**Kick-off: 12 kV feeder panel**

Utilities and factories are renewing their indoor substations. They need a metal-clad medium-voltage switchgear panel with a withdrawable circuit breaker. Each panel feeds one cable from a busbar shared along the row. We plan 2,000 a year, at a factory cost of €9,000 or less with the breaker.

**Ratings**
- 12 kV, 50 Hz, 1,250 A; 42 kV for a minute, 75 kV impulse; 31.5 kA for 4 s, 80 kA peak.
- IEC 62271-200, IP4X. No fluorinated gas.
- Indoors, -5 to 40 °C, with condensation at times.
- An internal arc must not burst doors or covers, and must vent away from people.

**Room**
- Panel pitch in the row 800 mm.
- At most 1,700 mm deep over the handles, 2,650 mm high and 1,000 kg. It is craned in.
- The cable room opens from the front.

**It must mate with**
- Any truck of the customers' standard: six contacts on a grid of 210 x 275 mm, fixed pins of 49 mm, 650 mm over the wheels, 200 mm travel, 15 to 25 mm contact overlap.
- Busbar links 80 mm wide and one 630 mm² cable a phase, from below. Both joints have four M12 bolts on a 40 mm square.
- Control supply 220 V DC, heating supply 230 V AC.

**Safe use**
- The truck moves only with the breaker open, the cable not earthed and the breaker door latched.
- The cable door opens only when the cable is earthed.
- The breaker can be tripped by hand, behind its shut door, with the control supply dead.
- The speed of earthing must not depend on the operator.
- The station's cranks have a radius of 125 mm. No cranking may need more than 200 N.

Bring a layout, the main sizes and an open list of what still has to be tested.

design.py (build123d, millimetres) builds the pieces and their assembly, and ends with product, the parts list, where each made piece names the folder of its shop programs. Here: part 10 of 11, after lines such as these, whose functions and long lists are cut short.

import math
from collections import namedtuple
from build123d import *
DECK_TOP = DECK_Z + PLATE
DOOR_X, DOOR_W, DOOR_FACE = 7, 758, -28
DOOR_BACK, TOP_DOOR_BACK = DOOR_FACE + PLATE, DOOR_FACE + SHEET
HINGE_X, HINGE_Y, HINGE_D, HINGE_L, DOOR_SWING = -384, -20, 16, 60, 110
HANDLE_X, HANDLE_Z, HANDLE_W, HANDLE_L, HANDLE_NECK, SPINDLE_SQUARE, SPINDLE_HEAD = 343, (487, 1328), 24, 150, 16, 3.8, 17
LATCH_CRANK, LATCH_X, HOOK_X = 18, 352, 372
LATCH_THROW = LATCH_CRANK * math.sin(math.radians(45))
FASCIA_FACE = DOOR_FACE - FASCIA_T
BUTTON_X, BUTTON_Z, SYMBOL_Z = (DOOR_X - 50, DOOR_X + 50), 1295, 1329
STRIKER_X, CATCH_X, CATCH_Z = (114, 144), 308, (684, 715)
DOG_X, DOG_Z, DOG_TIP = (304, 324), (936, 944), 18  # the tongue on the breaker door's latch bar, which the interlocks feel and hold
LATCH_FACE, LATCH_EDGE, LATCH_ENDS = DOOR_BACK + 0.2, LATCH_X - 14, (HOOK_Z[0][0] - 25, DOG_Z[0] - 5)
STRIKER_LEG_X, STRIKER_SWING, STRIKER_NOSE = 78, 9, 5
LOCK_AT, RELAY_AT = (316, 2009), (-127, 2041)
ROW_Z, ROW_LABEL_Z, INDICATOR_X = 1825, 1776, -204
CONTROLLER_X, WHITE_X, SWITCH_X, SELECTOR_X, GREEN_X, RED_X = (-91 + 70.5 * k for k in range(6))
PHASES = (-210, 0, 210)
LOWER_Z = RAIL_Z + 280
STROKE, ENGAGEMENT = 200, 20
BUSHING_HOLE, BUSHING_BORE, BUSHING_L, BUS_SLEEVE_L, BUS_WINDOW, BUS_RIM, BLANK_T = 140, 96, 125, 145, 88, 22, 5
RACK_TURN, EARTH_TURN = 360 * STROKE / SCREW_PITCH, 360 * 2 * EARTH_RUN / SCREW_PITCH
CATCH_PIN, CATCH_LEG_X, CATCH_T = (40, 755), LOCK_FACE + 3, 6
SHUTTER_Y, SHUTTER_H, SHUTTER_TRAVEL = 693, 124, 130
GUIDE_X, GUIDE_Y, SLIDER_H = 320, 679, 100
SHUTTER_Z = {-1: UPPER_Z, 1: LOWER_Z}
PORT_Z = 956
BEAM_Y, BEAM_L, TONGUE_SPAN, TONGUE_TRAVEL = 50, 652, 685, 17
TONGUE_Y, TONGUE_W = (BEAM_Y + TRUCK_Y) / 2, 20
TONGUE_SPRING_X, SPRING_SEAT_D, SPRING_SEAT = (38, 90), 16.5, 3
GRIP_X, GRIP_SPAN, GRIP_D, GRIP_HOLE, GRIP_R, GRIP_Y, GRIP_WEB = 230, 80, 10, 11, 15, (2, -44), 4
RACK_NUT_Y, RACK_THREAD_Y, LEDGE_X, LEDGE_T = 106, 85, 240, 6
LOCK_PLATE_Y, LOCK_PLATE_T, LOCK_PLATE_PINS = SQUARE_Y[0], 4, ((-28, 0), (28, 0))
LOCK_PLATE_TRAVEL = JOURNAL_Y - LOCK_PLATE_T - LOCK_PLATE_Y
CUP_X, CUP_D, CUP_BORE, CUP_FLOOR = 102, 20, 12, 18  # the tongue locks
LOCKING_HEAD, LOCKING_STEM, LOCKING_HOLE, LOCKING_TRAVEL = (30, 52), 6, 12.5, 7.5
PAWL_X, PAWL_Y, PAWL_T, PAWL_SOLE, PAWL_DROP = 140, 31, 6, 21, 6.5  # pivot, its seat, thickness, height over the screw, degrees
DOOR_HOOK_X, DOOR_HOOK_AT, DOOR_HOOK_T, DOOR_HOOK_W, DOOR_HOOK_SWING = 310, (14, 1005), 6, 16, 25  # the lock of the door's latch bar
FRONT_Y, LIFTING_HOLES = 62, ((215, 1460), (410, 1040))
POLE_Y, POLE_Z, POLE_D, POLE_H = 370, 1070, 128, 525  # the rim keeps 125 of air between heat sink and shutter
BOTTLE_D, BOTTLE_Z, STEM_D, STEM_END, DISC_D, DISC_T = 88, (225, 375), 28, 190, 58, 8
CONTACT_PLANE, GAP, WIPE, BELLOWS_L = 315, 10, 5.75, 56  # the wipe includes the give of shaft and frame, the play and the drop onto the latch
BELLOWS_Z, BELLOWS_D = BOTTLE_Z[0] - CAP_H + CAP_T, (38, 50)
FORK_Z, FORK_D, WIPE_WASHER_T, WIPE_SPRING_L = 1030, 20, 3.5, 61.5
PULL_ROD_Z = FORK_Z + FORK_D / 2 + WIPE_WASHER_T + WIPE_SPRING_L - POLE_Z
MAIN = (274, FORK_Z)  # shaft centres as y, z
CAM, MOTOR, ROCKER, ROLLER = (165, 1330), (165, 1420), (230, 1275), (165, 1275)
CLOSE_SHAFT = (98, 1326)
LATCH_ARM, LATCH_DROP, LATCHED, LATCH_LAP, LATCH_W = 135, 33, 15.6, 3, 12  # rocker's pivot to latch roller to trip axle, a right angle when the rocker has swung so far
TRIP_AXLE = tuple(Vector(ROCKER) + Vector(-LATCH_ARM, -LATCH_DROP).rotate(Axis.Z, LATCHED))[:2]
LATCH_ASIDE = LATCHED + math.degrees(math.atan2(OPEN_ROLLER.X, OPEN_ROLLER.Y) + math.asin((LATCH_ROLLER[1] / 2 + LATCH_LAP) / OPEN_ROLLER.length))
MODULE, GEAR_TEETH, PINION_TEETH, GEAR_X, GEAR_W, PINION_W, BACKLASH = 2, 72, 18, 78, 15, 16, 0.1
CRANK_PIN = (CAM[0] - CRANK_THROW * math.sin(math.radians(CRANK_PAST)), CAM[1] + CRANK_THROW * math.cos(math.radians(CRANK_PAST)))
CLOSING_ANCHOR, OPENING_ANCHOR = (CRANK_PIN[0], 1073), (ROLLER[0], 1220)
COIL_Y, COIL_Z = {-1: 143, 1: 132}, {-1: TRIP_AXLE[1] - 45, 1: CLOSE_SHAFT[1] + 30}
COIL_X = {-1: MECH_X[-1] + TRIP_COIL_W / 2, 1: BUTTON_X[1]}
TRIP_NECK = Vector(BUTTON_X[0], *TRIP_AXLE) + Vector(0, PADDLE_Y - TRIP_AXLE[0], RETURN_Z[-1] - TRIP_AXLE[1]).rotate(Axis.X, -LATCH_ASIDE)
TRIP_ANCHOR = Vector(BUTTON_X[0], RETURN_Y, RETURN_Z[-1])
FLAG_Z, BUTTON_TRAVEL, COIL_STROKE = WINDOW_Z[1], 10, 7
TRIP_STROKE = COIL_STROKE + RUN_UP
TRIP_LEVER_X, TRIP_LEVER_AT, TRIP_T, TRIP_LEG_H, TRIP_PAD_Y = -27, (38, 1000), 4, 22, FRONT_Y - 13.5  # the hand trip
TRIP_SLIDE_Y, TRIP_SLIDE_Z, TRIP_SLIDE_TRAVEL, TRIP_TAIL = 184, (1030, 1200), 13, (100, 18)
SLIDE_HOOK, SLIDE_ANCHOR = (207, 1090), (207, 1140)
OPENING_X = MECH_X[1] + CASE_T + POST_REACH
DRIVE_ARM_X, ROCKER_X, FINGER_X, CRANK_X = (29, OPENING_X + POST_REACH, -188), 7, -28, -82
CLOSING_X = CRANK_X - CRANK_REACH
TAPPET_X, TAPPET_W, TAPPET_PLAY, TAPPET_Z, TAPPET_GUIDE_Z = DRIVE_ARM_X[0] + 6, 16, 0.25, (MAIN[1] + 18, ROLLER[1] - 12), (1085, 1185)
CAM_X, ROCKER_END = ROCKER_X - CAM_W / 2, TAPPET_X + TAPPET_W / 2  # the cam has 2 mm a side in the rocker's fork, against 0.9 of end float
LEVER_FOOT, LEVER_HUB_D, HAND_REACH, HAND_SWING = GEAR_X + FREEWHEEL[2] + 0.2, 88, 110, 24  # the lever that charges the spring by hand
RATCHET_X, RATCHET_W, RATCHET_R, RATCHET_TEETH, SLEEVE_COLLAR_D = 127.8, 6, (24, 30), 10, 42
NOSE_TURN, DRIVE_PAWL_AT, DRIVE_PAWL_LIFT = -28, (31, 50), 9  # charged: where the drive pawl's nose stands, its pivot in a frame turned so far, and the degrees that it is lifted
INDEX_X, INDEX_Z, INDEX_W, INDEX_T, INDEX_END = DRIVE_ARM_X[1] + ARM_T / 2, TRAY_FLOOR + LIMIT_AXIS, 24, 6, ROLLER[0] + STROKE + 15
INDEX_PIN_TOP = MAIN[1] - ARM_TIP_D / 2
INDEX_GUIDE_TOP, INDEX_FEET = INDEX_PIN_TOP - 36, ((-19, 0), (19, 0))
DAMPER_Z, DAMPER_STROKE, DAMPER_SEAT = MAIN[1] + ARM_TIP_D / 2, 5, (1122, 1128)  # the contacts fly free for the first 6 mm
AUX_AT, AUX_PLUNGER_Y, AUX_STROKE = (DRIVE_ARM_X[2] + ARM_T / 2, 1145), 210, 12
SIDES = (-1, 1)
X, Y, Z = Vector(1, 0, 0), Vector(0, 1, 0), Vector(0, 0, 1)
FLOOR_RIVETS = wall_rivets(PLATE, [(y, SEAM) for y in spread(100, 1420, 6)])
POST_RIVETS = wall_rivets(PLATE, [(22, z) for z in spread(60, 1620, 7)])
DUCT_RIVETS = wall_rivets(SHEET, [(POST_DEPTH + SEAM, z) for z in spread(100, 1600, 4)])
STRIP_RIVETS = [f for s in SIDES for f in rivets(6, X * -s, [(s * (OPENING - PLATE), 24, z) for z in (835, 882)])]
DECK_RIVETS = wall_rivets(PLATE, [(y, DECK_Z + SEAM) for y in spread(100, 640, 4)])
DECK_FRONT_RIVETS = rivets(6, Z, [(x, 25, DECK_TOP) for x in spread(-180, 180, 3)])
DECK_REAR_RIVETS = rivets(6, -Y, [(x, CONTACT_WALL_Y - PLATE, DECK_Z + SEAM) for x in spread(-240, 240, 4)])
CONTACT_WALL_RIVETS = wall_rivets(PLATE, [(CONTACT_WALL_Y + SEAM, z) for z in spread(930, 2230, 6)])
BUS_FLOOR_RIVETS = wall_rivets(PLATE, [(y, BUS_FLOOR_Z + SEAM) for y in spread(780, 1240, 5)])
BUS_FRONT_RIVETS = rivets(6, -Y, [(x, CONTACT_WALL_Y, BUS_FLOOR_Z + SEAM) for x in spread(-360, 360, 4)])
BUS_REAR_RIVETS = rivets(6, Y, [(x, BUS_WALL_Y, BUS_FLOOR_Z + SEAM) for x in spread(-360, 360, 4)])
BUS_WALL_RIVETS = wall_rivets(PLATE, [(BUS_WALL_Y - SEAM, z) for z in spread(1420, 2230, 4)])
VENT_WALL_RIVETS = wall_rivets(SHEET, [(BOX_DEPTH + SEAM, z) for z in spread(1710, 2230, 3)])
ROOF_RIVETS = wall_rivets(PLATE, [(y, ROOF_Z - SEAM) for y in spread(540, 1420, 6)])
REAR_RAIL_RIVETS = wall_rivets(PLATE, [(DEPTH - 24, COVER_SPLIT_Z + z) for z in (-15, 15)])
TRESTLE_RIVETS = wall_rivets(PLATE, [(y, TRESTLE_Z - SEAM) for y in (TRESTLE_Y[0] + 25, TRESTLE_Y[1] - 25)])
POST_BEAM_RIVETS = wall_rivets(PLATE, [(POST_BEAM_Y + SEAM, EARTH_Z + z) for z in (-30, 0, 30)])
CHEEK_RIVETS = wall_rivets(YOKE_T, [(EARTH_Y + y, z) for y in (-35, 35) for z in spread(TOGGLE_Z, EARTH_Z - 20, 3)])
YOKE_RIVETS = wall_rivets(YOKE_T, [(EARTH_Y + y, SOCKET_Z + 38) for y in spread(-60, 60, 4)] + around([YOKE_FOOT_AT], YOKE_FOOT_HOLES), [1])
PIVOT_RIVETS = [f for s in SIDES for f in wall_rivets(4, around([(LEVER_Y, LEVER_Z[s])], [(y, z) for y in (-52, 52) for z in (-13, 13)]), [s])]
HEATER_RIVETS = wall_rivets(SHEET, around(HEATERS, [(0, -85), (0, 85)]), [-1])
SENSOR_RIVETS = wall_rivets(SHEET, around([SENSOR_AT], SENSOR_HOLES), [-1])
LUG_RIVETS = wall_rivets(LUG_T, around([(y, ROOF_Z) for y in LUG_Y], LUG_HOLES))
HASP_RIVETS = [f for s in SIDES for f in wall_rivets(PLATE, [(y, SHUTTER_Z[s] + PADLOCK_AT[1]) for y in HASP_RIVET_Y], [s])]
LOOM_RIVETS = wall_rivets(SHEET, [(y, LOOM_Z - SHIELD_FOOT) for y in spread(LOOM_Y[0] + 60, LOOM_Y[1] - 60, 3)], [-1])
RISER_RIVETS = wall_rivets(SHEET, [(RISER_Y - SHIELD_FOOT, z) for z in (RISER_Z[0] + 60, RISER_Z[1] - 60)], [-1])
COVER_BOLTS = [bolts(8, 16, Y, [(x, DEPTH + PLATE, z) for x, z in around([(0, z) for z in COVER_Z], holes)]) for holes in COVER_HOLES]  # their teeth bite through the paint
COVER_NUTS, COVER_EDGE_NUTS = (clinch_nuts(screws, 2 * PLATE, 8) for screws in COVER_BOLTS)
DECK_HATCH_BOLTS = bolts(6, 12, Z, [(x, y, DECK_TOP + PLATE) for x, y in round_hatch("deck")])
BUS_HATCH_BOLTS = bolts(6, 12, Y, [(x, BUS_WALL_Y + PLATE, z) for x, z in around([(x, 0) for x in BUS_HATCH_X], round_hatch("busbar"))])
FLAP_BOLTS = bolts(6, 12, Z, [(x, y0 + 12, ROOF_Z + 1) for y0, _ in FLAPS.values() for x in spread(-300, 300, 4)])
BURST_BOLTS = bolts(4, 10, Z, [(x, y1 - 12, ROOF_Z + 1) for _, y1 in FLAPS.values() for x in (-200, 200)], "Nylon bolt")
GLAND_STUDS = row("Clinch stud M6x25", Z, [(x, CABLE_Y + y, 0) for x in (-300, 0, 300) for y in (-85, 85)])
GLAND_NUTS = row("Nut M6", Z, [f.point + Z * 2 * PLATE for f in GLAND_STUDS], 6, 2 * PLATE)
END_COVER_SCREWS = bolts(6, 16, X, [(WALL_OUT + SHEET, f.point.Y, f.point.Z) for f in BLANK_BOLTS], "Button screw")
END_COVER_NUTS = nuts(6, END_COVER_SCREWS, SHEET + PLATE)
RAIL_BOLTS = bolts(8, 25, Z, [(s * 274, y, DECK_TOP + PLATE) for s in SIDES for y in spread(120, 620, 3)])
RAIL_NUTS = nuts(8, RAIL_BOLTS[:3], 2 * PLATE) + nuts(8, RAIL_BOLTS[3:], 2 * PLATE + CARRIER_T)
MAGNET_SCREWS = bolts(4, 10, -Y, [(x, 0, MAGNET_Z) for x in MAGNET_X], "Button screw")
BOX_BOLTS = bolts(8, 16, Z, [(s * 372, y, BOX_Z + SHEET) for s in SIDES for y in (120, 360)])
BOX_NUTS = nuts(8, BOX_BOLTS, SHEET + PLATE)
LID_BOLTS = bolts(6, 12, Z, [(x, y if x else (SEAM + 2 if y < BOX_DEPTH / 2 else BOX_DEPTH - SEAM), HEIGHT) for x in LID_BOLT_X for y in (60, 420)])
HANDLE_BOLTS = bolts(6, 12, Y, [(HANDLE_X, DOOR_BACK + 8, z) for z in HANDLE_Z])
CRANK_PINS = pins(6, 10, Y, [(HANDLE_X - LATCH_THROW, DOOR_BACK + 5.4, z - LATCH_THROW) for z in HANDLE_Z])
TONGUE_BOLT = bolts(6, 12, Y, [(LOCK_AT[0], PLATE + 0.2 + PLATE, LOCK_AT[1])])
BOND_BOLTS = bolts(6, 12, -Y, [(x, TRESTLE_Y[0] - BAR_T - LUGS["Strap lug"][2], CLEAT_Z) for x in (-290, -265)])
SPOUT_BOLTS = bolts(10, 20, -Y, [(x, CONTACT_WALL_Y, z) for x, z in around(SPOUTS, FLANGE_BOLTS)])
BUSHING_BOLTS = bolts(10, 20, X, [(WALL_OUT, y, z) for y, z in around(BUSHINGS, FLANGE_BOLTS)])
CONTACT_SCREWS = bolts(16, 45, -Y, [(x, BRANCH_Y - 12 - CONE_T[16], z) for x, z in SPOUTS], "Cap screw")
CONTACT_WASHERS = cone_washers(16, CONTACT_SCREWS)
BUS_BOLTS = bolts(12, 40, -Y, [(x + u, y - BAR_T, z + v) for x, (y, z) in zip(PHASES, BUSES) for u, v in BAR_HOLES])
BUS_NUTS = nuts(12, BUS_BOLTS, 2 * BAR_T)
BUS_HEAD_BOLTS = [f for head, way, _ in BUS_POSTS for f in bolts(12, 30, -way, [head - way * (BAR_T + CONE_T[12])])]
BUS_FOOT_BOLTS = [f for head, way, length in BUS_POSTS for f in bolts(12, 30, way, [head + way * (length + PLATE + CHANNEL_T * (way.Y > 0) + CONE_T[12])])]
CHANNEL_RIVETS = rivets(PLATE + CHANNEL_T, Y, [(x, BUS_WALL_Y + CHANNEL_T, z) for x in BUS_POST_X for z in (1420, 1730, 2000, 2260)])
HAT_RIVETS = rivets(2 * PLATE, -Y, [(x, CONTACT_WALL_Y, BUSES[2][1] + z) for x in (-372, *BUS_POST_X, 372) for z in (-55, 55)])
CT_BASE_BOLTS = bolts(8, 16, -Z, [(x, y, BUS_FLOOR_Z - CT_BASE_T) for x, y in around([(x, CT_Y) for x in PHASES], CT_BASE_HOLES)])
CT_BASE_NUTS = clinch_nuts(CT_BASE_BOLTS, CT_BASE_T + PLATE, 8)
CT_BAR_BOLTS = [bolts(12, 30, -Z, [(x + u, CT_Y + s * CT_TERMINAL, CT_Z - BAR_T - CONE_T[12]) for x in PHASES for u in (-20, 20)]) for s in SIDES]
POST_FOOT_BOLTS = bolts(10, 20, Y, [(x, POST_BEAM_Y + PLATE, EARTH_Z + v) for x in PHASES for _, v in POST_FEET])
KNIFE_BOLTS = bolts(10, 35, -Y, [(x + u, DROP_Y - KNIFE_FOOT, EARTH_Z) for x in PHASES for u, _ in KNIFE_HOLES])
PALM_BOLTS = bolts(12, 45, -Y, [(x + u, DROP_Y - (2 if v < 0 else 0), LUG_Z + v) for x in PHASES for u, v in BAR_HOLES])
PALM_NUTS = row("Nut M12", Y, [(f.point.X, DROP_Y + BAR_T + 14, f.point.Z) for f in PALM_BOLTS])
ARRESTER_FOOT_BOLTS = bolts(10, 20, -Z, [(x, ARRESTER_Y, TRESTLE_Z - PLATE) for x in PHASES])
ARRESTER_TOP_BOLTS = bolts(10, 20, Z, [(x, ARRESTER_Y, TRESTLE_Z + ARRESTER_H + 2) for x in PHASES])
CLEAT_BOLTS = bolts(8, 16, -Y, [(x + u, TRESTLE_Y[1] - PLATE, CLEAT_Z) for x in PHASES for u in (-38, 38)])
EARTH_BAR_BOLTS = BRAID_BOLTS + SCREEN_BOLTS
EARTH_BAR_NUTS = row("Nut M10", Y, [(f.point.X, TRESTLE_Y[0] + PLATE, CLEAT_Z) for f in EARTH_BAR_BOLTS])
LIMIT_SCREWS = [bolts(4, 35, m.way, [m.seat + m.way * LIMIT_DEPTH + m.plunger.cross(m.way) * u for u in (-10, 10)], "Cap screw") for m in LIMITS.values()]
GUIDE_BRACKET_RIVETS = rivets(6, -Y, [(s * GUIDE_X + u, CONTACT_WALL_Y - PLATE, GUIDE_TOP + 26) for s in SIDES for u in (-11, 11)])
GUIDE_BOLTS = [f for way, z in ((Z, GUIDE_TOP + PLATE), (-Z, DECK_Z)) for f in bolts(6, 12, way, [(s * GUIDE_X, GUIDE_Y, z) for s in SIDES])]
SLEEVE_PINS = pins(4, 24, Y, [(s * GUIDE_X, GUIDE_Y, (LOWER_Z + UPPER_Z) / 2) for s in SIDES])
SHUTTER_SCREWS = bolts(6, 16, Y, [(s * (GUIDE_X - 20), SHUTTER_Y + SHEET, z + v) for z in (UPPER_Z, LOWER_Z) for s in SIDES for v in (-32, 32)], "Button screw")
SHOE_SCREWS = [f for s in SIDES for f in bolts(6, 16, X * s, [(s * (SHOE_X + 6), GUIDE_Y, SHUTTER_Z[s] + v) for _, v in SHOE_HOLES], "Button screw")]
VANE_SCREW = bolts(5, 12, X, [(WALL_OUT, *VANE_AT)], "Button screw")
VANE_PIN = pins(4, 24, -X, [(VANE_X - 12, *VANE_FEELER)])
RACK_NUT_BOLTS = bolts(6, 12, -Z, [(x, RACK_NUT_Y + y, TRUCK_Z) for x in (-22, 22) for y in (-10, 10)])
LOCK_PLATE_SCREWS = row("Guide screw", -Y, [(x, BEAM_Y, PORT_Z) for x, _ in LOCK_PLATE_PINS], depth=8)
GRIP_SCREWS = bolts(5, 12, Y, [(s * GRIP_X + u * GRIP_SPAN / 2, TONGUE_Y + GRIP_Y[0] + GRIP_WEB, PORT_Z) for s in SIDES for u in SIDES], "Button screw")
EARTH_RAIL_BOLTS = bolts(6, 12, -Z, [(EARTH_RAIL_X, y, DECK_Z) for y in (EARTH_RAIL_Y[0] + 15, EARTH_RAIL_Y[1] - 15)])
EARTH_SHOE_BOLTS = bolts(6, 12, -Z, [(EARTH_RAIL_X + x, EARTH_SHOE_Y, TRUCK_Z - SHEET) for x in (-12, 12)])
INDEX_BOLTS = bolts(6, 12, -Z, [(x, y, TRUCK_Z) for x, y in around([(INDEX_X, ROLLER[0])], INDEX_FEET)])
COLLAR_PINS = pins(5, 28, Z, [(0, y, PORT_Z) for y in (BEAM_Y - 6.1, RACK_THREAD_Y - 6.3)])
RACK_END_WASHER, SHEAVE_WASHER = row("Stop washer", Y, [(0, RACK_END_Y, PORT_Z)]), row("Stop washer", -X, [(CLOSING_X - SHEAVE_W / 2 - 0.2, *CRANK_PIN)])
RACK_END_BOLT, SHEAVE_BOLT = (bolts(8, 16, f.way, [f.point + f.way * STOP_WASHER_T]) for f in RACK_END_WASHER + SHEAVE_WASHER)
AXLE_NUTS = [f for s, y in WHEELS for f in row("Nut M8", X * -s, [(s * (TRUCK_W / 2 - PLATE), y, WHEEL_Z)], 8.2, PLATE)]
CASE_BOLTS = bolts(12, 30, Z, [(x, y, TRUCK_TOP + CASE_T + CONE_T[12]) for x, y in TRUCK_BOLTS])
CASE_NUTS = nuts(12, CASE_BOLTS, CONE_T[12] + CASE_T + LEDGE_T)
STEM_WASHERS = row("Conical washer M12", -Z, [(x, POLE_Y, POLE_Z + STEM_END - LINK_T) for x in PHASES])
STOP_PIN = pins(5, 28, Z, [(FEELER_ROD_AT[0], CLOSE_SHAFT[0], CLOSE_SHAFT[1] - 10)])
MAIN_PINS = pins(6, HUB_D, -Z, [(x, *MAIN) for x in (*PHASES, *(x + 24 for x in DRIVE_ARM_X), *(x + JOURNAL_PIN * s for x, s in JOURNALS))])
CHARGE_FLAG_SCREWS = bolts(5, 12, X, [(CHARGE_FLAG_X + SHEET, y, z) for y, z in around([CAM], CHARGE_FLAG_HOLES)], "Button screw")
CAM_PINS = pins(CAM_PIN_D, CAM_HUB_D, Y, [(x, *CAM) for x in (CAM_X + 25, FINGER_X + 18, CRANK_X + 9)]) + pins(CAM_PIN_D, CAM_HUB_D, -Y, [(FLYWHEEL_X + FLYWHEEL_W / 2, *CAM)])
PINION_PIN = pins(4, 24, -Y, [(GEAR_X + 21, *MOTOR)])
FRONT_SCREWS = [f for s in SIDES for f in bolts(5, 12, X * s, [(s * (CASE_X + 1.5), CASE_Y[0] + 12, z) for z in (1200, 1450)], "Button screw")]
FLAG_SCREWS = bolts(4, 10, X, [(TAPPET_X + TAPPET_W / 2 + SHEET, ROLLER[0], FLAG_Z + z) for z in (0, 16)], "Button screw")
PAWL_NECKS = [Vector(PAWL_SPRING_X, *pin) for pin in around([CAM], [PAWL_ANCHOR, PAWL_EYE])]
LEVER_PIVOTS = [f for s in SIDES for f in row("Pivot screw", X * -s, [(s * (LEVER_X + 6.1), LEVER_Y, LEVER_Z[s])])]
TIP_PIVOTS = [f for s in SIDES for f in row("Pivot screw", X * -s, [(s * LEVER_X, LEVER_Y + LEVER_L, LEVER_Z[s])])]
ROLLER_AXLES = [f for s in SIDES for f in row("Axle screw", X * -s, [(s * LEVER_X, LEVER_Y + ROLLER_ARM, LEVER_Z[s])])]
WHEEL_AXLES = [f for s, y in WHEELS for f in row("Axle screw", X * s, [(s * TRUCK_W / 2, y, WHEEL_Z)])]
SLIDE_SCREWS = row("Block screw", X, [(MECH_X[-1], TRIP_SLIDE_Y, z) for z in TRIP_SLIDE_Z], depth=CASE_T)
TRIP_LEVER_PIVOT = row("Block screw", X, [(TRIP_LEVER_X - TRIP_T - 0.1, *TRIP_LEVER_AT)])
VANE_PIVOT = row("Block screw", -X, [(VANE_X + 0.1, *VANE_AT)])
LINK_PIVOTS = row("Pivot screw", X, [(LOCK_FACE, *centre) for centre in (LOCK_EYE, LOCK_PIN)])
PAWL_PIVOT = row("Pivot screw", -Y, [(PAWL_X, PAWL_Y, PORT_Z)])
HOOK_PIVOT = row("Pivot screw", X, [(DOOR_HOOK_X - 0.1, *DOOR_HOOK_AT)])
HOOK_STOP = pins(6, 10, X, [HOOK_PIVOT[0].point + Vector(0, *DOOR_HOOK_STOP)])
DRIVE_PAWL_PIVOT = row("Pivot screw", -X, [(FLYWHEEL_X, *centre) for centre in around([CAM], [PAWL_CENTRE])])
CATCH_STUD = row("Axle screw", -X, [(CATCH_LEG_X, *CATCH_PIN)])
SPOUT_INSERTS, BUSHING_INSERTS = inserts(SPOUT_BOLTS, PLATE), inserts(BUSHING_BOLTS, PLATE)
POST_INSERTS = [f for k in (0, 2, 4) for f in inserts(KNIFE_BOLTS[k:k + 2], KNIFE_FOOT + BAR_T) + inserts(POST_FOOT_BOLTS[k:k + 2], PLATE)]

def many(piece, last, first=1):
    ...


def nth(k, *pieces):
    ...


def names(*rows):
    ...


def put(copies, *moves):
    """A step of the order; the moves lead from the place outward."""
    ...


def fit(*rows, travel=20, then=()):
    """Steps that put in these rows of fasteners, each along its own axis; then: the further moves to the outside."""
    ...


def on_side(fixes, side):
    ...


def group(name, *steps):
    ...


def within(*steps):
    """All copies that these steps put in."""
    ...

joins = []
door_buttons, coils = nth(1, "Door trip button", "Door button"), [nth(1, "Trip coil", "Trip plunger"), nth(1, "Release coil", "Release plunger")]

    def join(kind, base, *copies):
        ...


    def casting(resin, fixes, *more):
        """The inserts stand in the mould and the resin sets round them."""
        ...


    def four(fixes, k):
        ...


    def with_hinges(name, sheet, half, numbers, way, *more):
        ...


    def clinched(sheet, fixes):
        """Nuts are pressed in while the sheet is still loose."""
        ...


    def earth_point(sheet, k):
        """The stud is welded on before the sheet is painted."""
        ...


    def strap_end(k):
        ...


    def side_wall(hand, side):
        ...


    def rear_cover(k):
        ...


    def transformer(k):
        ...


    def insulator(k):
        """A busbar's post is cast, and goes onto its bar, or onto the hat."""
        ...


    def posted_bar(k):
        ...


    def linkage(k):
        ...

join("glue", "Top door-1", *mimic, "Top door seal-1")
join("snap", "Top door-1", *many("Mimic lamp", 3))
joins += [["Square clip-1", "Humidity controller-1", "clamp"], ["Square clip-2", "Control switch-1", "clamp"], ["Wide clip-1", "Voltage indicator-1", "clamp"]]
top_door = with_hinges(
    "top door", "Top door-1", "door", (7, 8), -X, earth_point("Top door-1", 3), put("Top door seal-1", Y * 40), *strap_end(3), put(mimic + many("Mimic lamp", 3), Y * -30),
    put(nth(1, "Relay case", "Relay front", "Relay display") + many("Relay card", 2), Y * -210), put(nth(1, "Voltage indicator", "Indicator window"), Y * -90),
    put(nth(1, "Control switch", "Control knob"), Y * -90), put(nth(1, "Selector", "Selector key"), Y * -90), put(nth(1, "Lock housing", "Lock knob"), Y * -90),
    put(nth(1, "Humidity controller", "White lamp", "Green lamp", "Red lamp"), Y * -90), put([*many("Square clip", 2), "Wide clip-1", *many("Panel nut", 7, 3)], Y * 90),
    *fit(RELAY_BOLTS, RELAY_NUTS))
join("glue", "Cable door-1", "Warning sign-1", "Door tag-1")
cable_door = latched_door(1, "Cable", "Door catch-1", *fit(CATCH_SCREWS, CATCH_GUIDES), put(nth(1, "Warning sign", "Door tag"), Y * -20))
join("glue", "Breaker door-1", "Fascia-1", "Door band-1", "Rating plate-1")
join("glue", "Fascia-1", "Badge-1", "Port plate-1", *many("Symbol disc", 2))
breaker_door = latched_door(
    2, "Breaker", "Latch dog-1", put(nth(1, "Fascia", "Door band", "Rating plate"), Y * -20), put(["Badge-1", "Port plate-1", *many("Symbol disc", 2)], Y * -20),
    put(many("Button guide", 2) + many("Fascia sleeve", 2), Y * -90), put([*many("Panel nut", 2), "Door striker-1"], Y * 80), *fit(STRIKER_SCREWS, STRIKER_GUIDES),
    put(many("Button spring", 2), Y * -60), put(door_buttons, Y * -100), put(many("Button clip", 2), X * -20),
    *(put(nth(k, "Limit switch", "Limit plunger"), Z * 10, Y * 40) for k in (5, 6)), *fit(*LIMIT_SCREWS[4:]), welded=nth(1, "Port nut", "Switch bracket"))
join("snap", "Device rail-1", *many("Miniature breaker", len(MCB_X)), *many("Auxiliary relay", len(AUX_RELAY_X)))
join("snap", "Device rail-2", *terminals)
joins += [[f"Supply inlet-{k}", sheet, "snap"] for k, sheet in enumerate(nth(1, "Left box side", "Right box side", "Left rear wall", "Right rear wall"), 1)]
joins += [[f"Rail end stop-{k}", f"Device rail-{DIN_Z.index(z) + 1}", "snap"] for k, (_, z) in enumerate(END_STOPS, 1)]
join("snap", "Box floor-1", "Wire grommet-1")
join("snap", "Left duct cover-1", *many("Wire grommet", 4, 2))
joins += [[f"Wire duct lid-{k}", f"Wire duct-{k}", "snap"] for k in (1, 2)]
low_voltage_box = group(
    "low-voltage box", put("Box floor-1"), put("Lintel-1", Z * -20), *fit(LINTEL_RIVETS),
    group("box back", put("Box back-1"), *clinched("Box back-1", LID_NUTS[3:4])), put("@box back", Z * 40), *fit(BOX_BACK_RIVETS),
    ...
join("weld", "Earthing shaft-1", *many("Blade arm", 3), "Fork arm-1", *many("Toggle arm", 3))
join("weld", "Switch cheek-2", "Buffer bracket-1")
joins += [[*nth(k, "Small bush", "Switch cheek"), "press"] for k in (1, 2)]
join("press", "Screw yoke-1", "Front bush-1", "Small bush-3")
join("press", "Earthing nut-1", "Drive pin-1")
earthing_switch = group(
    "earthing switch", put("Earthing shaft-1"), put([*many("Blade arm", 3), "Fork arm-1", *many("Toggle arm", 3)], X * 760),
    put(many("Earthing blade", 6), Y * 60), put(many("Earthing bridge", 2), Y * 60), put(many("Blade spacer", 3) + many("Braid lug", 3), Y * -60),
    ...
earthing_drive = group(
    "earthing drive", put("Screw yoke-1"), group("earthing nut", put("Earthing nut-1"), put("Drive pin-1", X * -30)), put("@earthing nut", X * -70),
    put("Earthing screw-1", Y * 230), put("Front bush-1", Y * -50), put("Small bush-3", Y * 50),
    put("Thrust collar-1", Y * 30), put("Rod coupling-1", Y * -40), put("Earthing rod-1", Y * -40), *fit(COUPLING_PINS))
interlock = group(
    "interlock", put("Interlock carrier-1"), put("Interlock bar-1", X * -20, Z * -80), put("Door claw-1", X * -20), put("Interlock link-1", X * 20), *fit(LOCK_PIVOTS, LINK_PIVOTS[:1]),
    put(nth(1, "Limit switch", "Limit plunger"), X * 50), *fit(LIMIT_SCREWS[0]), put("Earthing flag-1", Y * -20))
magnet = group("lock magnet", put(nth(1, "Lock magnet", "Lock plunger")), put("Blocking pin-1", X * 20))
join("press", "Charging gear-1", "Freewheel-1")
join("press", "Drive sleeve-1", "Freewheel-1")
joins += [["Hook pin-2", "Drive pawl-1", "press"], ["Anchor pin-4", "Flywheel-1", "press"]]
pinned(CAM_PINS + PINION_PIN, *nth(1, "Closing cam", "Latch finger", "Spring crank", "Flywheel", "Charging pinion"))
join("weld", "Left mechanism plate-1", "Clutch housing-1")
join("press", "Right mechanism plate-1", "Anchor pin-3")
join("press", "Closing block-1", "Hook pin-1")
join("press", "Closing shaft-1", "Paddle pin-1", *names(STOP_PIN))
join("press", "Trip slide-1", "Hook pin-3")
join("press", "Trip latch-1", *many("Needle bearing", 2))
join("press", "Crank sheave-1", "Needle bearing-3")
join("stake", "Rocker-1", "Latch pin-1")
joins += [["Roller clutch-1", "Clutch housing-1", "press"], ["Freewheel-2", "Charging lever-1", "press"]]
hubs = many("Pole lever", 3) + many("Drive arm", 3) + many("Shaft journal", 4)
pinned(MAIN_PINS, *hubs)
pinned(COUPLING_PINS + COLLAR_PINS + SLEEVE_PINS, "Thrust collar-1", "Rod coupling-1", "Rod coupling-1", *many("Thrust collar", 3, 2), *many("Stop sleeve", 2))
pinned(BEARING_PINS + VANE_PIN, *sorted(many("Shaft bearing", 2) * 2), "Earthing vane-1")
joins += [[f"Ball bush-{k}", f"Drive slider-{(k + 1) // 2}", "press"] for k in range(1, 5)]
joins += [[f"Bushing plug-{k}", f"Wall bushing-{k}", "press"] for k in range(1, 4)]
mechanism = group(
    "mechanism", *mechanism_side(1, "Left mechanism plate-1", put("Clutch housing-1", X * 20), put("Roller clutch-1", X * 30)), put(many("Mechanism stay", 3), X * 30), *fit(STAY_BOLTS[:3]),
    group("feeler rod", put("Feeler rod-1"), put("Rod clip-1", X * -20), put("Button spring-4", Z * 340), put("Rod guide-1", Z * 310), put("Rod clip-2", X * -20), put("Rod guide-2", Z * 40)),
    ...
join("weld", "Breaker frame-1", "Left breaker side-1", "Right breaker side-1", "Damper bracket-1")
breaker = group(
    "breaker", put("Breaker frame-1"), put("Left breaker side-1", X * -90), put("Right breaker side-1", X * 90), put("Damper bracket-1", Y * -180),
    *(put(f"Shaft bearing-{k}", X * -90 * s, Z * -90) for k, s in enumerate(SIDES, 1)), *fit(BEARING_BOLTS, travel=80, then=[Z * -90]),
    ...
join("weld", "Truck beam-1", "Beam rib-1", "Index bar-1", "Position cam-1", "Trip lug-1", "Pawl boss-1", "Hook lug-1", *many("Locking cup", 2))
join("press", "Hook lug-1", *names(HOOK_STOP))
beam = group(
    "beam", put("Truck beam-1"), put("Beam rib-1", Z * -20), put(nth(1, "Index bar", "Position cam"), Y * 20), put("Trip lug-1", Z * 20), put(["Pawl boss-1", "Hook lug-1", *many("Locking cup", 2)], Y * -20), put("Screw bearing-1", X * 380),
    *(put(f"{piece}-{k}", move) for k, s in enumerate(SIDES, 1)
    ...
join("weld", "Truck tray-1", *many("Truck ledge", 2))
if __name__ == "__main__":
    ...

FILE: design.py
    withdrawable = group(
        "withdrawable part", put("Truck tray-1"), put(many("Truck ledge", 2), Z * 30),
        put(many("Truck wheel", 2), X * -30), put(many("Truck wheel", 4, 3), X * 30), *fit(WHEEL_AXLES, AXLE_NUTS, travel=45),
        beam, put("@beam", Z * 60), put("Index guide-1", Z * 60), put("Earth shoe-1", Z * -20), *fit(RACK_NUT_BOLTS, INDEX_BOLTS, EARTH_SHOE_BOLTS),
        put("Button spring-3", Z * 20), put("Index pin-1", Z * 70),
        *(put(nth(k, "Limit switch", "Limit plunger"), Y * 10, Z * 60) for k in (2, 3)), *fit(*LIMIT_SCREWS[1:3]),
        breaker, put("@breaker", Z * 60), *fit(CASE_BOLTS[::2], then=[Y * -120]), *fit(CASE_BOLTS[1::2], travel=1, then=[Y * 120]), *fit(CASE_NUTS, travel=8, then=[Y * 400]),
        group("breaker front", put("Breaker front-1"), put(many("Button bush", 2), Y * -30), put(many("Panel nut", 10, 9), Y * 50), put(many("Breaker button", 2), Y * -50),
              put(many("Button clip", 4, 3), X * -20)),
        put("@breaker front", Y * -70), *fit(FRONT_SCREWS), put("Trip lever-1", Y * -420), put(["Door hook-1", *names(HOOK_STOP)], X * 30), *fit(TRIP_LEVER_PIVOT, HOOK_PIVOT))

    join("press", "Floor-1", *names(GLAND_STUDS))
    joins += [[f.copy, sheet, "stake"] for k, hand in ((1, "Left"), (2, "Right")) for f in on_side(CHEEK_RIVETS, SIDES[k - 1]) for sheet in (f"Switch cheek-{k}", f"{hand} rear wall-1")]
    joins += [j for k in (1, 2, 3) for j in ([f"Cable lug-{k}", f"Cable end-{k}", "crimp"], [f"Cable cleat-{k}", f"Cable end-{k}", "clamp"])]
    join("snap", "Control socket-1", "Control plug-1")
    join("glue", "Right post-1", "Earthing plate-1", "Flag window-1")
    between_phases, up_the_vent = [X * PHASES[2] / 2, Y * 350], [Z * 40, X * 60, Z * 420, X * -280, Z * 180, Y * 570, Z * 750]
    join("weld", "Cross member-1", "Deck ledge-1")
    join("glue", "Left rear wall-1", "Coupling frame-1")
    order = [
        put("Floor-1"), *clinched("Floor-1", COVER_EDGE_NUTS[:3]), *fit(GLAND_STUDS), put("Gland plate-1", Z * 40), *fit(GLAND_NUTS), put(many("Cable grommet", 3), Z * 40),
        side_wall("Left", -1), put("@left wall", X * -60),
        with_hinges("left post", "Left post-1", "post", range(1, 7), -Y, *(earth_point("Left post-1", k) for k in (4, 5, 8)), *strap_end(4), *strap_end(5), *strap_end(8)),
        put("@left post", Y * -60), put("Left duct cover-1", Z * 40, X * 80),
        put(many("Wire grommet", 4, 2), Y * 30), put(nth(1, "Loom cover", "Riser cover", "Humidity sensor") + many("Heater", 2), X * 40),
        group("cross member", put("Cross member-1"), put("Deck ledge-1", Y * 50)), put("@cross member", Y * -60),
        group("deck", put("Deck-1"), put("Earth rail-1", Z * 20), *fit(EARTH_RAIL_BOLTS)), put("@deck", X * 80),
        put("Contact wall-1", X * 80), group("busbar floor", put("Busbar floor-1"), *clinched("Busbar floor-1", CT_BASE_NUTS)), put("@busbar floor", Y * 40, X * 80),
        group("trestle", put("Trestle-1"), put("Earth bar-1", Y * -40), put(many("Braid lug", 6, 4) + many("Screen lug", 3) + many("Strap lug", 10, 9), Y * -20), *fit(EARTH_BAR_BOLTS, BOND_BOLTS),
              *fit(EARTH_BAR_NUTS, then=[Z * -60]),
              put(many("Surge arrester", 3), Z * 40), put(many("Arrester strap", 3), Z * 40), *fit(ARRESTER_FOOT_BOLTS, ARRESTER_TOP_BOLTS)),
        put("@trestle", X * 80), earthing_switch, put("@earthing switch", X * 80),
        earthing_drive, put("@earthing drive", X * 80),
        group("right post", put("Right post-1"), put("Right duct cover-1", Y * 40), put("Earthing port nut-1", Y * 40)),
        put("@right post", Y * -100),
        side_wall("Right", 1), put("@right wall", X * 60),
        *fit(FLOOR_RIVETS, POST_RIVETS, DUCT_RIVETS, STRIP_RIVETS, DECK_RIVETS, DECK_FRONT_RIVETS, DECK_REAR_RIVETS, CONTACT_WALL_RIVETS, BUS_FLOOR_RIVETS, BUS_FRONT_RIVETS,
             TRESTLE_RIVETS, CHEEK_RIVETS, YOKE_RIVETS, HEATER_RIVETS, SENSOR_RIVETS, LOOM_RIVETS, RISER_RIVETS),
        magnet, put("@lock magnet", X * -20, Y * 60, X * -150, Z * -120, Y * -200), *fit(MAGNET_SCREWS),
        group("vane", put("Earthing vane-1"), put("Vane post-1", X * 20), *fit(VANE_PIVOT)), put("@vane", Y * 70, X * -150, Z * -100, Y * -320), *fit(VANE_SCREW),
        *(step for k in range(1, 7) for step in (casting(f"Contact box-{k}", four(SPOUT_INSERTS, k), f"Contact insert-{k}"), put(f"@contact box-{k}", Y * 780))), *fit(SPOUT_BOLTS),
        *(step for k in (1, 2, 3) for step in (transformer(k), put(f"@transformer {k}", Z * -20, Y * 500))), *fit(CT_BASE_BOLTS, then=[Y * 500]),
        put(nth(1, "Left branch", "Middle branch", "Right branch"), Z * 860), put(many("Lower branch", 3), Z * -110, Y * 30, Z * -33, Y * 560), *fit(CT_BAR_BOLTS[0]),
        put(many("Fixed contact", 6), Y * -920), *fit(CONTACT_WASHERS, CONTACT_SCREWS, travel=220),
        *(step for k in (1, 2, 3) for step in (casting(f"Wall bushing-{k}", four(BUSHING_INSERTS, k)), put(f"@wall bushing-{k}", X * -5, Y * 200))),
        put(many("Bushing plug", 3), X * 150), *fit(BUSHING_BOLTS), put("Bushing cover-1", X * 20), *fit(END_COVER_SCREWS), *fit(END_COVER_NUTS, travel=BUSHING_L + 1, then=[Z * 800]),
        put("Coupling frame-1", X * -20),
        group("post hat", put("Post hat-1"), *insulator(5), *insulator(6), *fit(BUS_FOOT_BOLTS[4:])), put("@post hat", Y * 30, Z * 400), *fit(HAT_RIVETS),
        put("Busbar-3", Y * 560), *fit(BUS_HEAD_BOLTS[4:]), *posted_bar(2), *posted_bar(1),
        *fit(BUS_BOLTS, travel=5, then=[Z * 750]), *fit(BUS_NUTS, travel=25),
        put(many("Cable bar", 3), Y * 280), *fit(CT_BAR_BOLTS[1], then=between_phases),
        *(step for k in (1, 2, 3) for step in (group(f"cable {k}", put(f"Cable end-{k}"), put(f"Cable lug-{k}", Z * 90), put(f"Cable cleat-{k}", Z * -200)), put(f"@cable {k}", Z * 35, Y * 250))),
        *fit(CLEAT_BOLTS, then=[Z * -60, Y * -1300]), *fit(PALM_BOLTS, then=between_phases), *fit(PALM_NUTS, travel=25),
        *(step for k in (1, 2, 3) for step in (casting(f"Sensing post-{k}", four(POST_INSERTS, k), f"Sensing capacitor-{k}"), put(f"@sensing post-{k}", Y * 220))),
        put(many("Earthing contact", 3), Y * -60, *between_phases), *fit(KNIFE_BOLTS, then=[Z * 100, *between_phases]), put("Post beam-1", Z * 1560), *fit(POST_FOOT_BOLTS, POST_BEAM_RIVETS),
        group("shutters", put(many("Guide rod", 2)), put(many("Stop sleeve", 2), Z * 430), *fit(SLEEVE_PINS),
              *(step for k, way in ((1, Z * 250), (2, Z * -370)) for step in (
                  group(f"drive slider {k}", put(f"Drive slider-{k}"), put(f"Ball bush-{2 * k - 1}", Z * -40), put(f"Ball bush-{2 * k}", Z * 40)),
                  put(f"@drive slider {k}", way), put(f"Shutter slider-{k}", way))),
              put(many("Shutter", 2), Y * 20), put("Upper shoe-1", X * -20), put("Lower shoe-1", X * 20), *fit(SHUTTER_SCREWS, SHOE_SCREWS),
              put(many("Shutter spring", 2), Z * -270), put(many("Guide bracket", 2), Z * 20), *fit(GUIDE_BOLTS[:2])),
        put("@shutters", Y * -100, Z * 1400), *fit(GUIDE_BOLTS[2:], travel=120, then=[Y * -750]), *fit(GUIDE_BRACKET_RIVETS),
        *(step for k in (1, 2) for step in (linkage(k), put(f"@linkage {k}", Y * -60, X * -150 * SIDES[k - 1]))), *fit(PIVOT_RIVETS),
        *(put(f"Shutter hasp-{k}", Y * -60, X * -150 * s, Y * -650) for k, s in enumerate(SIDES, 1)), *fit(HASP_RIVETS),
        put(nth(1, "Left rail", "Right rail"), Y * -680), interlock, put("@interlock", Y * 82, Z * -210, X * -60, Y * -1140), *fit(RAIL_BOLTS),
        *fit(LINK_PIVOTS[1:], travel=16, then=[Y * -100, Z * -120, Y * -950]),
        *fit(VANE_PIN, then=[Z * -120, Y * -200]),
        *fit(RAIL_NUTS, travel=20, then=[Y * -60, Z * -182, Y * -700]), put("Panel nut-8", X * -60), *(put(c, Z * 120) for c in nth(1, "Truck bolt", "Bolt spring", "Bolt guide")),
        put(nth(1, "Busbar wall", "Vent wall"), Z * 980), group("rear rail", put("Rear rail-1"), *clinched("Rear rail-1", COVER_EDGE_NUTS[3:9])), put("@rear rail", Y * 60),
        *fit(BUS_WALL_RIVETS, BUS_REAR_RIVETS, VENT_WALL_RIVETS, REAR_RAIL_RIVETS),
        put(many("Post channel", 2), Y * 200), *fit(CHANNEL_RIVETS, BUS_FOOT_BOLTS[:4]),
        *(put(f"Busbar hatch-{k}", Y * 70, X * -40 * s, Y * 130) for k, s in enumerate(SIDES, 1)), put("Deck hatch-1", Z * 40, Y * -720), *fit(BUS_HATCH_BOLTS, DECK_HATCH_BOLTS),
        low_voltage_box, put("@low-voltage box", Z * 660), *(step for s in SIDES for step in fit(on_side(BOX_BOLTS + BOX_NUTS, s), travel=40, then=[X * s * -70, Y * -420])),
        withdrawable, put("@withdrawable part", Y * -700), put("Control plug-1", Z * -25, Y * -200),
        *(step for door in (cable_door, breaker_door, top_door) for step in (door, put("@" + door["group"], Z * 18, Y * -260))),
        put("Racking pawl-1", *up_the_vent), *fit(PAWL_PIVOT, travel=16, then=up_the_vent),
        put(many("Lifting lug", 4), Z * 100), *fit(LUG_RIVETS),
        group("roof", put("Roof-1"), *clinched("Roof-1", COVER_EDGE_NUTS[9:]), put(nth(1, "Breaker flap", "Busbar flap", "Cable flap"), Z * 30), *fit(FLAP_BOLTS, BURST_BOLTS)),
        put("@roof", Z * 110), *fit(ROOF_RIVETS),
        put(names(CATCH_STUD), X * -150, Z * -60, Y * 1500), *rear_cover(1), *rear_cover(2), *fit(*COVER_BOLTS),
        put("Lock tongue-1", Y * 60, Z * 450), *fit(TONGUE_BOLT, travel=60, then=[Z * 450]), put("Box lid-1", Z * 30), *fit(LID_BOLTS), put("Port sleeve-1", Y * -80),
        put("Earthing plate-1", Y * -50), put(nth(1, "Earthing port", "Flag window"), Y * -100),
    ]

    # ---- What moves
    bodies = {"frame": ["Floor-1"]}
    joints, stops, loops, followers, springs = [], [], [], [], []

    def moving(name, kind, on, copies, point, axis, span=None, **more):
        """A body, and the joint of the same name that it moves on."""
        bodies[name] = copies
        joints.append({"name": name, "type": kind, "on": on, "moves": name, "at": point, "axis": axis, **({"range": span} if span else {}), **more})

    def stop(name, value, *between):
        stops.append({"joint": name, "at": value, "between": between})

    def loop(first, second, point, axis, along=None):
        loops.append({"between": [first, second], "at": point, "axis": axis, **({"type": "slot", "along": along} if along else {})})

    def follower(name, toward, *between):
        followers.append({"joint": name, "between": between, "toward": toward})

    def forked(name, *between):
        """A fork, which its pin pushes either way."""
        followers.append({"joint": name, "between": between, "pushed": True})

    def spring(copy, first, start, second, end):
        springs.append({"copy": copy, "from": [first, start], "to": [second, end]})

    # Doors
    for k, (name, door, catch, first) in enumerate((("cable", cable_door, ["Door catch-1", *names(CATCH_STUD)], {"earthing screw": EARTH_TURN}), ("breaker", breaker_door, ["Latch dog-1"], {})), 1):
        z, bar = HANDLE_Z[k - 1], f"{name.capitalize()} latch bar-1"
        moving(f"{name} door", "hinge", "frame", within(door), (HINGE_X, HINGE_Y, z), -Z, (0, DOOR_SWING), after={f"{name} handle": 90, **first})
        moving(f"{name} handle", "hinge", f"{name} door", [*nth(k, "Door handle", "Handle spindle", "Latch crank"), CRANK_PINS[k - 1].copy, HANDLE_BOLTS[k - 1].copy],
            (HANDLE_X, DOOR_FACE, z), Y, (0, 90), holds_by="hand", **({"after": first} if first else {}))
        moving(f"{name} latch", "slide", f"{name} door", [bar, *catch], (LATCH_X, DOOR_BACK, z), Z, (0, 2 * LATCH_THROW))
        loop(f"{name} latch", f"{name} handle", (HANDLE_X - LATCH_THROW, DOOR_BACK + 2, z - LATCH_THROW), Y, X)
        stop(f"{name} door", 0, f"{name.capitalize()} door-1", "Right post-1")
        stop(f"{name} door", DOOR_SWING, f"Hinge door half-{3 * k}", f"Hinge post half-{3 * k}")
        for value in (0, 90):
            stop(f"{name} handle", value, bar, f"Latch guide-{4 * k}")
    moving("door striker", "hinge", "breaker door", ["Door striker-1"], (STRIKER_X[1], LATCH_FACE + CATCH_T / 2, PORT_Z), -Y, (0, STRIKER_SWING))
    loop("breaker latch", "door striker", (sum(DOG_X) / 2, LATCH_FACE + CATCH_T / 2, DOG_Z[1] + STRIKER_NOSE), Y, X)
    bodies["breaker door"] += ["Port sleeve-1"]
    moving("top door", "hinge", "frame", within(top_door), (HINGE_X, HINGE_Y, LOCK_AT[1]), -Z, (0, DOOR_SWING), after={"top lock": 90})
    moving("top lock", "hinge", "top door", ["Lock knob-1", "Lock tongue-1", *names(TONGUE_BOLT)], (LOCK_AT[0], DOOR_FACE, LOCK_AT[1]), Y, (0, 90), holds_by=["Lock knob-1", "Lock housing-1"])
    moving("control switch", "hinge", "top door", ["Control knob-1"], (SWITCH_X, DOOR_FACE, ROW_Z), Y, (-45, 45), holds_by=["Control knob-1", "Control switch-1"])
    moving("selector", "hinge", "top door", ["Selector key-1"], (SELECTOR_X, DOOR_FACE, ROW_Z), Y, (0, 90), holds_by=["Selector key-1", "Selector-1"])
    stop("top door", 0, "Top door-1", "Right box side-1")
    stop("top door", DOOR_SWING, "Hinge door half-8", "Hinge post half-8")

    # Racking
    moving("truck", "slide", "frame", [c for c in within(withdrawable) if c not in [*within(beam), *names(TRIP_LEVER_PIVOT, HOOK_PIVOT, HOOK_STOP)]] + ["Racking nut-1"], (0, RACK_NUT_Y, PORT_Z), Y, (0, STROKE))
    moving("racking screw", "hinge", "frame", ["Racking screw-1", *many("Thrust collar", 3, 2), *names(COLLAR_PINS, RACK_END_WASHER, RACK_END_BOLT)], (0, BEAM_Y, PORT_Z), Y, (0, RACK_TURN),
           after={"lock plate": LOCK_PLATE_TRAVEL})
    moving("lock plate", "slide", "frame", ["Lock plate-1"], (0, LOCK_PLATE_Y, PORT_Z), Y, (0, LOCK_PLATE_TRAVEL))
    stop("lock plate", 0, "Lock plate-1", "Guide screw-1")
    stop("lock plate", LOCK_PLATE_TRAVEL, "Lock plate-1", "Racking screw-1")
    for k, f in enumerate(LOCK_PLATE_SCREWS, 1):
        spring(f"Plate spring-{k}", "frame", f.point, "lock plate", (f.point.X, LOCK_PLATE_Y + LOCK_PLATE_T, PORT_Z))
    moving("racking pawl", "hinge", "frame", ["Racking pawl-1"], (PAWL_X, PAWL_Y - PAWL_T / 2, PORT_Z), -Y, (0, PAWL_DROP))
    follower("racking pawl", 1, "Racking pawl-1", "Door striker-1", "Lock plate-1")
    moving("door hook", "hinge", "frame", ["Door hook-1"], (DOOR_HOOK_X + DOOR_HOOK_T / 2, *DOOR_HOOK_AT), -X, (0, DOOR_HOOK_SWING))
    follower("door hook", 1, "Door hook-1", "Breaker front-1")
    stop("racking screw", 0, "Truck tray-1", "Truck beam-1")
    stop("racking screw", RACK_TURN, "Racking nut-1", *names(RACK_END_WASHER))
    for k, axle in enumerate(WHEEL_AXLES, 1):
        moving(f"wheel {k}", "hinge", "truck", [f"Truck wheel-{k}"], axle.point, X)
    for k, (s, name) in enumerate(zip(SIDES, ("upper", "lower")), 1):
        shoe = f"{name.capitalize()} shoe-1"
        moving(f"tongue {k}", "slide", "frame", nth(k, "Beam tongue", "Tongue grip") + names(on_side(GRIP_SCREWS, s)), (s * GRIP_X, TONGUE_Y, PORT_Z), X * -s, (0, TONGUE_TRAVEL))
        spring(f"Tongue spring-{k}", "frame", (s * TONGUE_SPRING_X[0], TONGUE_Y, PORT_Z), f"tongue {k}", (s * TONGUE_SPRING_X[1], TONGUE_Y, PORT_Z))
        for value in (0, TONGUE_TRAVEL):
            stop(f"tongue {k}", value, f"Tongue grip-{k}", "Truck beam-1")
        moving(f"tongue lock {k}", "slide", "frame", [f"Locking pin-{k}"], (s * CUP_X, BEAM_Y, PORT_Z), Y, (0, LOCKING_TRAVEL))
        follower(f"tongue lock {k}", 1, f"Locking pin-{k}", "Truck tray-1")
        spring(f"Locking spring-{k}", "frame", (s * CUP_X, CUP_FLOOR, PORT_Z), f"tongue lock {k}", (s * CUP_X, LOCKING_HEAD[0], PORT_Z))
        moving(f"{name} lever", "hinge", "frame", [f"Shutter lever-{k}", TIP_PIVOTS[k - 1].copy, ROLLER_AXLES[k - 1].copy], LEVER_PIVOTS[k - 1].point, X * -s, (0, 19))
        moving(f"{name} roller", "hinge", f"{name} lever", [f"Shutter roller-{k}"], ROLLER_AXLES[k - 1].point, X)
        moving(f"{name} tip roller", "hinge", f"{name} lever", [f"Tip roller-{k}"], TIP_PIVOTS[k - 1].point, X)
        moving(f"{name} shutter", "slide", "frame", [*nth(k, "Shutter", "Shutter slider", "Drive slider"), *many("Ball bush", 2 * k, 2 * k - 1), shoe, *names(four(SHUTTER_SCREWS, k), on_side(SHOE_SCREWS, s))],
               (s * GUIDE_X, GUIDE_Y, SHUTTER_Z[s]), Z * -s, (0, SHUTTER_TRAVEL))
        follower(f"{name} lever", -1, f"Shutter roller-{k}", f"Shutter ramp-{k}")
        follower(f"{name} shutter", -1, shoe, f"Tip roller-{k}")
        spring(f"Shutter spring-{k}", "frame", (s * GUIDE_X, GUIDE_Y, DECK_TOP), "lower shutter", (s * GUIDE_X, GUIDE_Y, LOWER_Z - SLIDER_H / 2))

    # Breaker
    moving("cam shaft", "hinge", "truck", [*nth(1, "Cam shaft", "Closing cam", "Latch finger", "Spring crank", "Crank post", "Flywheel", "Charge flag"), "Anchor pin-4",
                                           *names(CAM_PINS, CHARGE_FLAG_SCREWS, DRIVE_PAWL_PIVOT, SHEAVE_WASHER, SHEAVE_BOLT)],
           (CAM_X, *CAM), X, after={"closing coil": COIL_STROKE, "trip coil": TRIP_STROKE}, holds_by=["Latch finger-1", "Closing shaft-1"])
    moving("charging drive", "hinge", "truck", nth(1, "Drive sleeve", "Freewheel", "Charging gear"), (LEVER_FOOT, *CAM), X)
    moving("drive pawl", "hinge", "cam shaft", ["Drive pawl-1", "Hook pin-2"], DRIVE_PAWL_PIVOT[0].point - X * RATCHET_W / 2, X, (-DRIVE_PAWL_LIFT, 0.5))
    follower("drive pawl", -1, "Drive pawl-1", "Drive sleeve-1", "Lifter post-1")
    spring("Block spring-2", "cam shaft", PAWL_NECKS[0], "drive pawl", PAWL_NECKS[1])
    moving("motor", "hinge", "truck", ["Motor shaft-1", "Charging pinion-1", *names(PINION_PIN)], (GEAR_X, *MOTOR), X)
    moving("rocker", "hinge", "truck", nth(1, "Rocker", "Roller pin", "Latch pin", "Latch roller ring", "Cam roller ring") + ["Rod clip-3"], (CAM_X, *ROCKER), X, (0, 16.3))
    moving("latch roller", "hinge", "rocker", ["Latch roller-1"], (ROCKER_X, ROCKER[0] - LATCH_ARM, ROCKER[1]), X)
    moving("cam roller", "hinge", "rocker", ["Cam roller-1"], (CAM_X, *ROLLER), X)
    moving("tappet", "slide", "truck", ["Tappet-1", "Position flag-1", *names(FLAG_SCREWS)], (TAPPET_X, ROLLER[0], FLAG_Z), -Z, (0, 18.3))
    moving("main shaft", "hinge", "truck", ["Main shaft-1", *hubs, "Spring post-1", *names(MAIN_PINS)], (0, *MAIN), X, (0, 9.6))
    follower("rocker", -1, "Cam roller-1", "Closing cam-1")
    follower("tappet", -1, "Tappet-1", "Rocker-1")
    follower("main shaft", -1, "Drive arm-1", "Tappet-1")
    moving("index pin", "slide", "truck", ["Index pin-1", "Button spring-3"], (INDEX_X, ROLLER[0], INDEX_GUIDE_TOP), -Z, (0, 18.3))
    follower("index pin", -1, "Index pin-1", "Drive arm-2")
    spring("Button spring-3", "index pin", (INDEX_X, ROLLER[0], INDEX_PIN_TOP - 6), "truck", (INDEX_X, ROLLER[0], INDEX_GUIDE_TOP))
    moving("damper", "slide", "truck", ["Damper rod-1"], (INDEX_X, ROLLER[0], DAMPER_Z), -Z, (0, DAMPER_STROKE))
    follower("damper", 1, "Damper rod-1", "Drive arm-2")
    moving("auxiliary switch", "slide", "truck", ["Auxiliary plunger-1"], (AUX_AT[0], AUX_PLUNGER_Y, AUX_AT[1]), -Z, (0, AUX_STROKE))
    follower("auxiliary switch", 1, "Auxiliary plunger-1", "Drive arm-3")
    moving("charging lever", "hinge", "truck", ["Charging lever-1", "Freewheel-2"], (LEVER_FOOT, *CAM), -X, (0, HAND_SWING), holds_by="hand")
    for value in (0, HAND_SWING):
        stop("charging lever", value, "Charging lever-1", "Breaker front-1")
    moving("crank sheave", "hinge", "cam shaft", ["Crank sheave-1", "Needle bearing-3"], (CLOSING_X, *CRANK_PIN), X)
    spring("Closing spring-1", "truck", (CLOSING_X, *CLOSING_ANCHOR), "crank sheave", (CLOSING_X, *CRANK_PIN))
    spring("Opening spring-1", "main shaft", (OPENING_X, ROLLER[0], MAIN[1]), "truck", (OPENING_X, *OPENING_ANCHOR))
    for k, x in enumerate(PHASES, 1):
        on_axis = lambda z: (x, POLE_Y, POLE_Z + z)
        moving(f"contact {k}", "slide", "truck", [*nth(k, "Moving stem", "Pull rod", "Pull rod stud", "Pull rod insert", "Wipe screw", "Lock nut M16"), STEM_WASHERS[k - 1].copy,
            *nth(k + 3, "Contact disc", "Wipe washer")], on_axis(STEM_END), Z, (0, GAP))
        moving(f"wipe {k}", "slide", "truck", [f"Wipe washer-{k}"], on_axis(PULL_ROD_Z - WIPE_SPRING_L), Z, (0, GAP + WIPE))
        follower(f"wipe {k}", -1, *nth(k, "Wipe washer", "Pole lever"))
        follower(f"contact {k}", 1, f"Wipe washer-{k + 3}", f"Pole lever-{k}")
        spring(f"Wipe spring-{k}", f"wipe {k}", on_axis(PULL_ROD_Z - WIPE_SPRING_L), f"contact {k}", on_axis(PULL_ROD_Z))
        spring(f"Flexible link-{k}", "truck", (x, POLE_Y + 31, LOWER_Z), f"contact {k}", on_axis(STEM_END - 5))
        spring(f"Bellows-{k}", "truck", on_axis(BELLOWS_Z), f"contact {k}", on_axis(BELLOWS_Z + BELLOWS_L))
    moving("trip lever", "hinge", "frame", ["Trip lever-1"], (TRIP_LEVER_X - TRIP_T / 2, *TRIP_LEVER_AT), -X, (0, 2))
    moving("trip slide", "slide", "truck", ["Trip slide-1", "Hook pin-3"], SLIDE_SCREWS[0].point + X * 2, -Z, (0, TRIP_SLIDE_TRAVEL))
    follower("trip lever", -1, "Trip lever-1", "Door trip button-1")
    follower("trip slide", -1, "Trip slide-1", "Trip lever-1")
    spring("Slide spring-1", "trip slide", (BUTTON_X[0], *SLIDE_HOOK), "truck", (BUTTON_X[0], *SLIDE_ANCHOR))
    moving("trip latch", "hinge", "truck", ["Trip latch-1", *many("Needle bearing", 2)], (ROCKER_X, *TRIP_AXLE), -X, (-LATCH_ASIDE - 1, 3.5))
    moving("closing shaft", "hinge", "truck", nth(1, "Closing shaft", "Paddle pin") + names(STOP_PIN), (BUTTON_X[1], *CLOSE_SHAFT), X, (0, 20))
    for k, (s, x, name) in enumerate(zip(SIDES, BUTTON_X, ("trip", "closing")), 1):
        moving(f"{name} button", "slide", "breaker door", [door_buttons[k - 1], f"Button clip-{k}"], (x, DOOR_FACE, BUTTON_Z), Y, (0, BUTTON_TRAVEL))
        moving(f"{name} pusher", "slide", "truck", [f"Breaker button-{k}", f"Button clip-{k + 2}"], (x, FRONT_Y, BUTTON_Z), Y, (0, BUTTON_TRAVEL))
        moving(f"{name} coil", "slide", "truck", coils[k - 1][1:], (COIL_X[s], COIL_Y[s], COIL_Z[s]), -Y, (0, COIL_STROKE if s > 0 else TRIP_STROKE))
        follower(f"{name} pusher", -1, f"Breaker button-{k}", "Door button-1" if s > 0 else "Trip lever-1")
        stop(f"{name} button", 0, f"Button clip-{k}", f"Button guide-{k}")
        stop(f"{name} button", BUTTON_TRAVEL, door_buttons[k - 1], f"Button guide-{k}")
        spring(f"Button spring-{k}", f"{name} button", (x, FASCIA_FACE + 2, BUTTON_Z), "breaker door", (x, FASCIA_FACE + 32, BUTTON_Z))
    spring("Trip spring-1", "trip latch", TRIP_NECK, "truck", TRIP_ANCHOR)
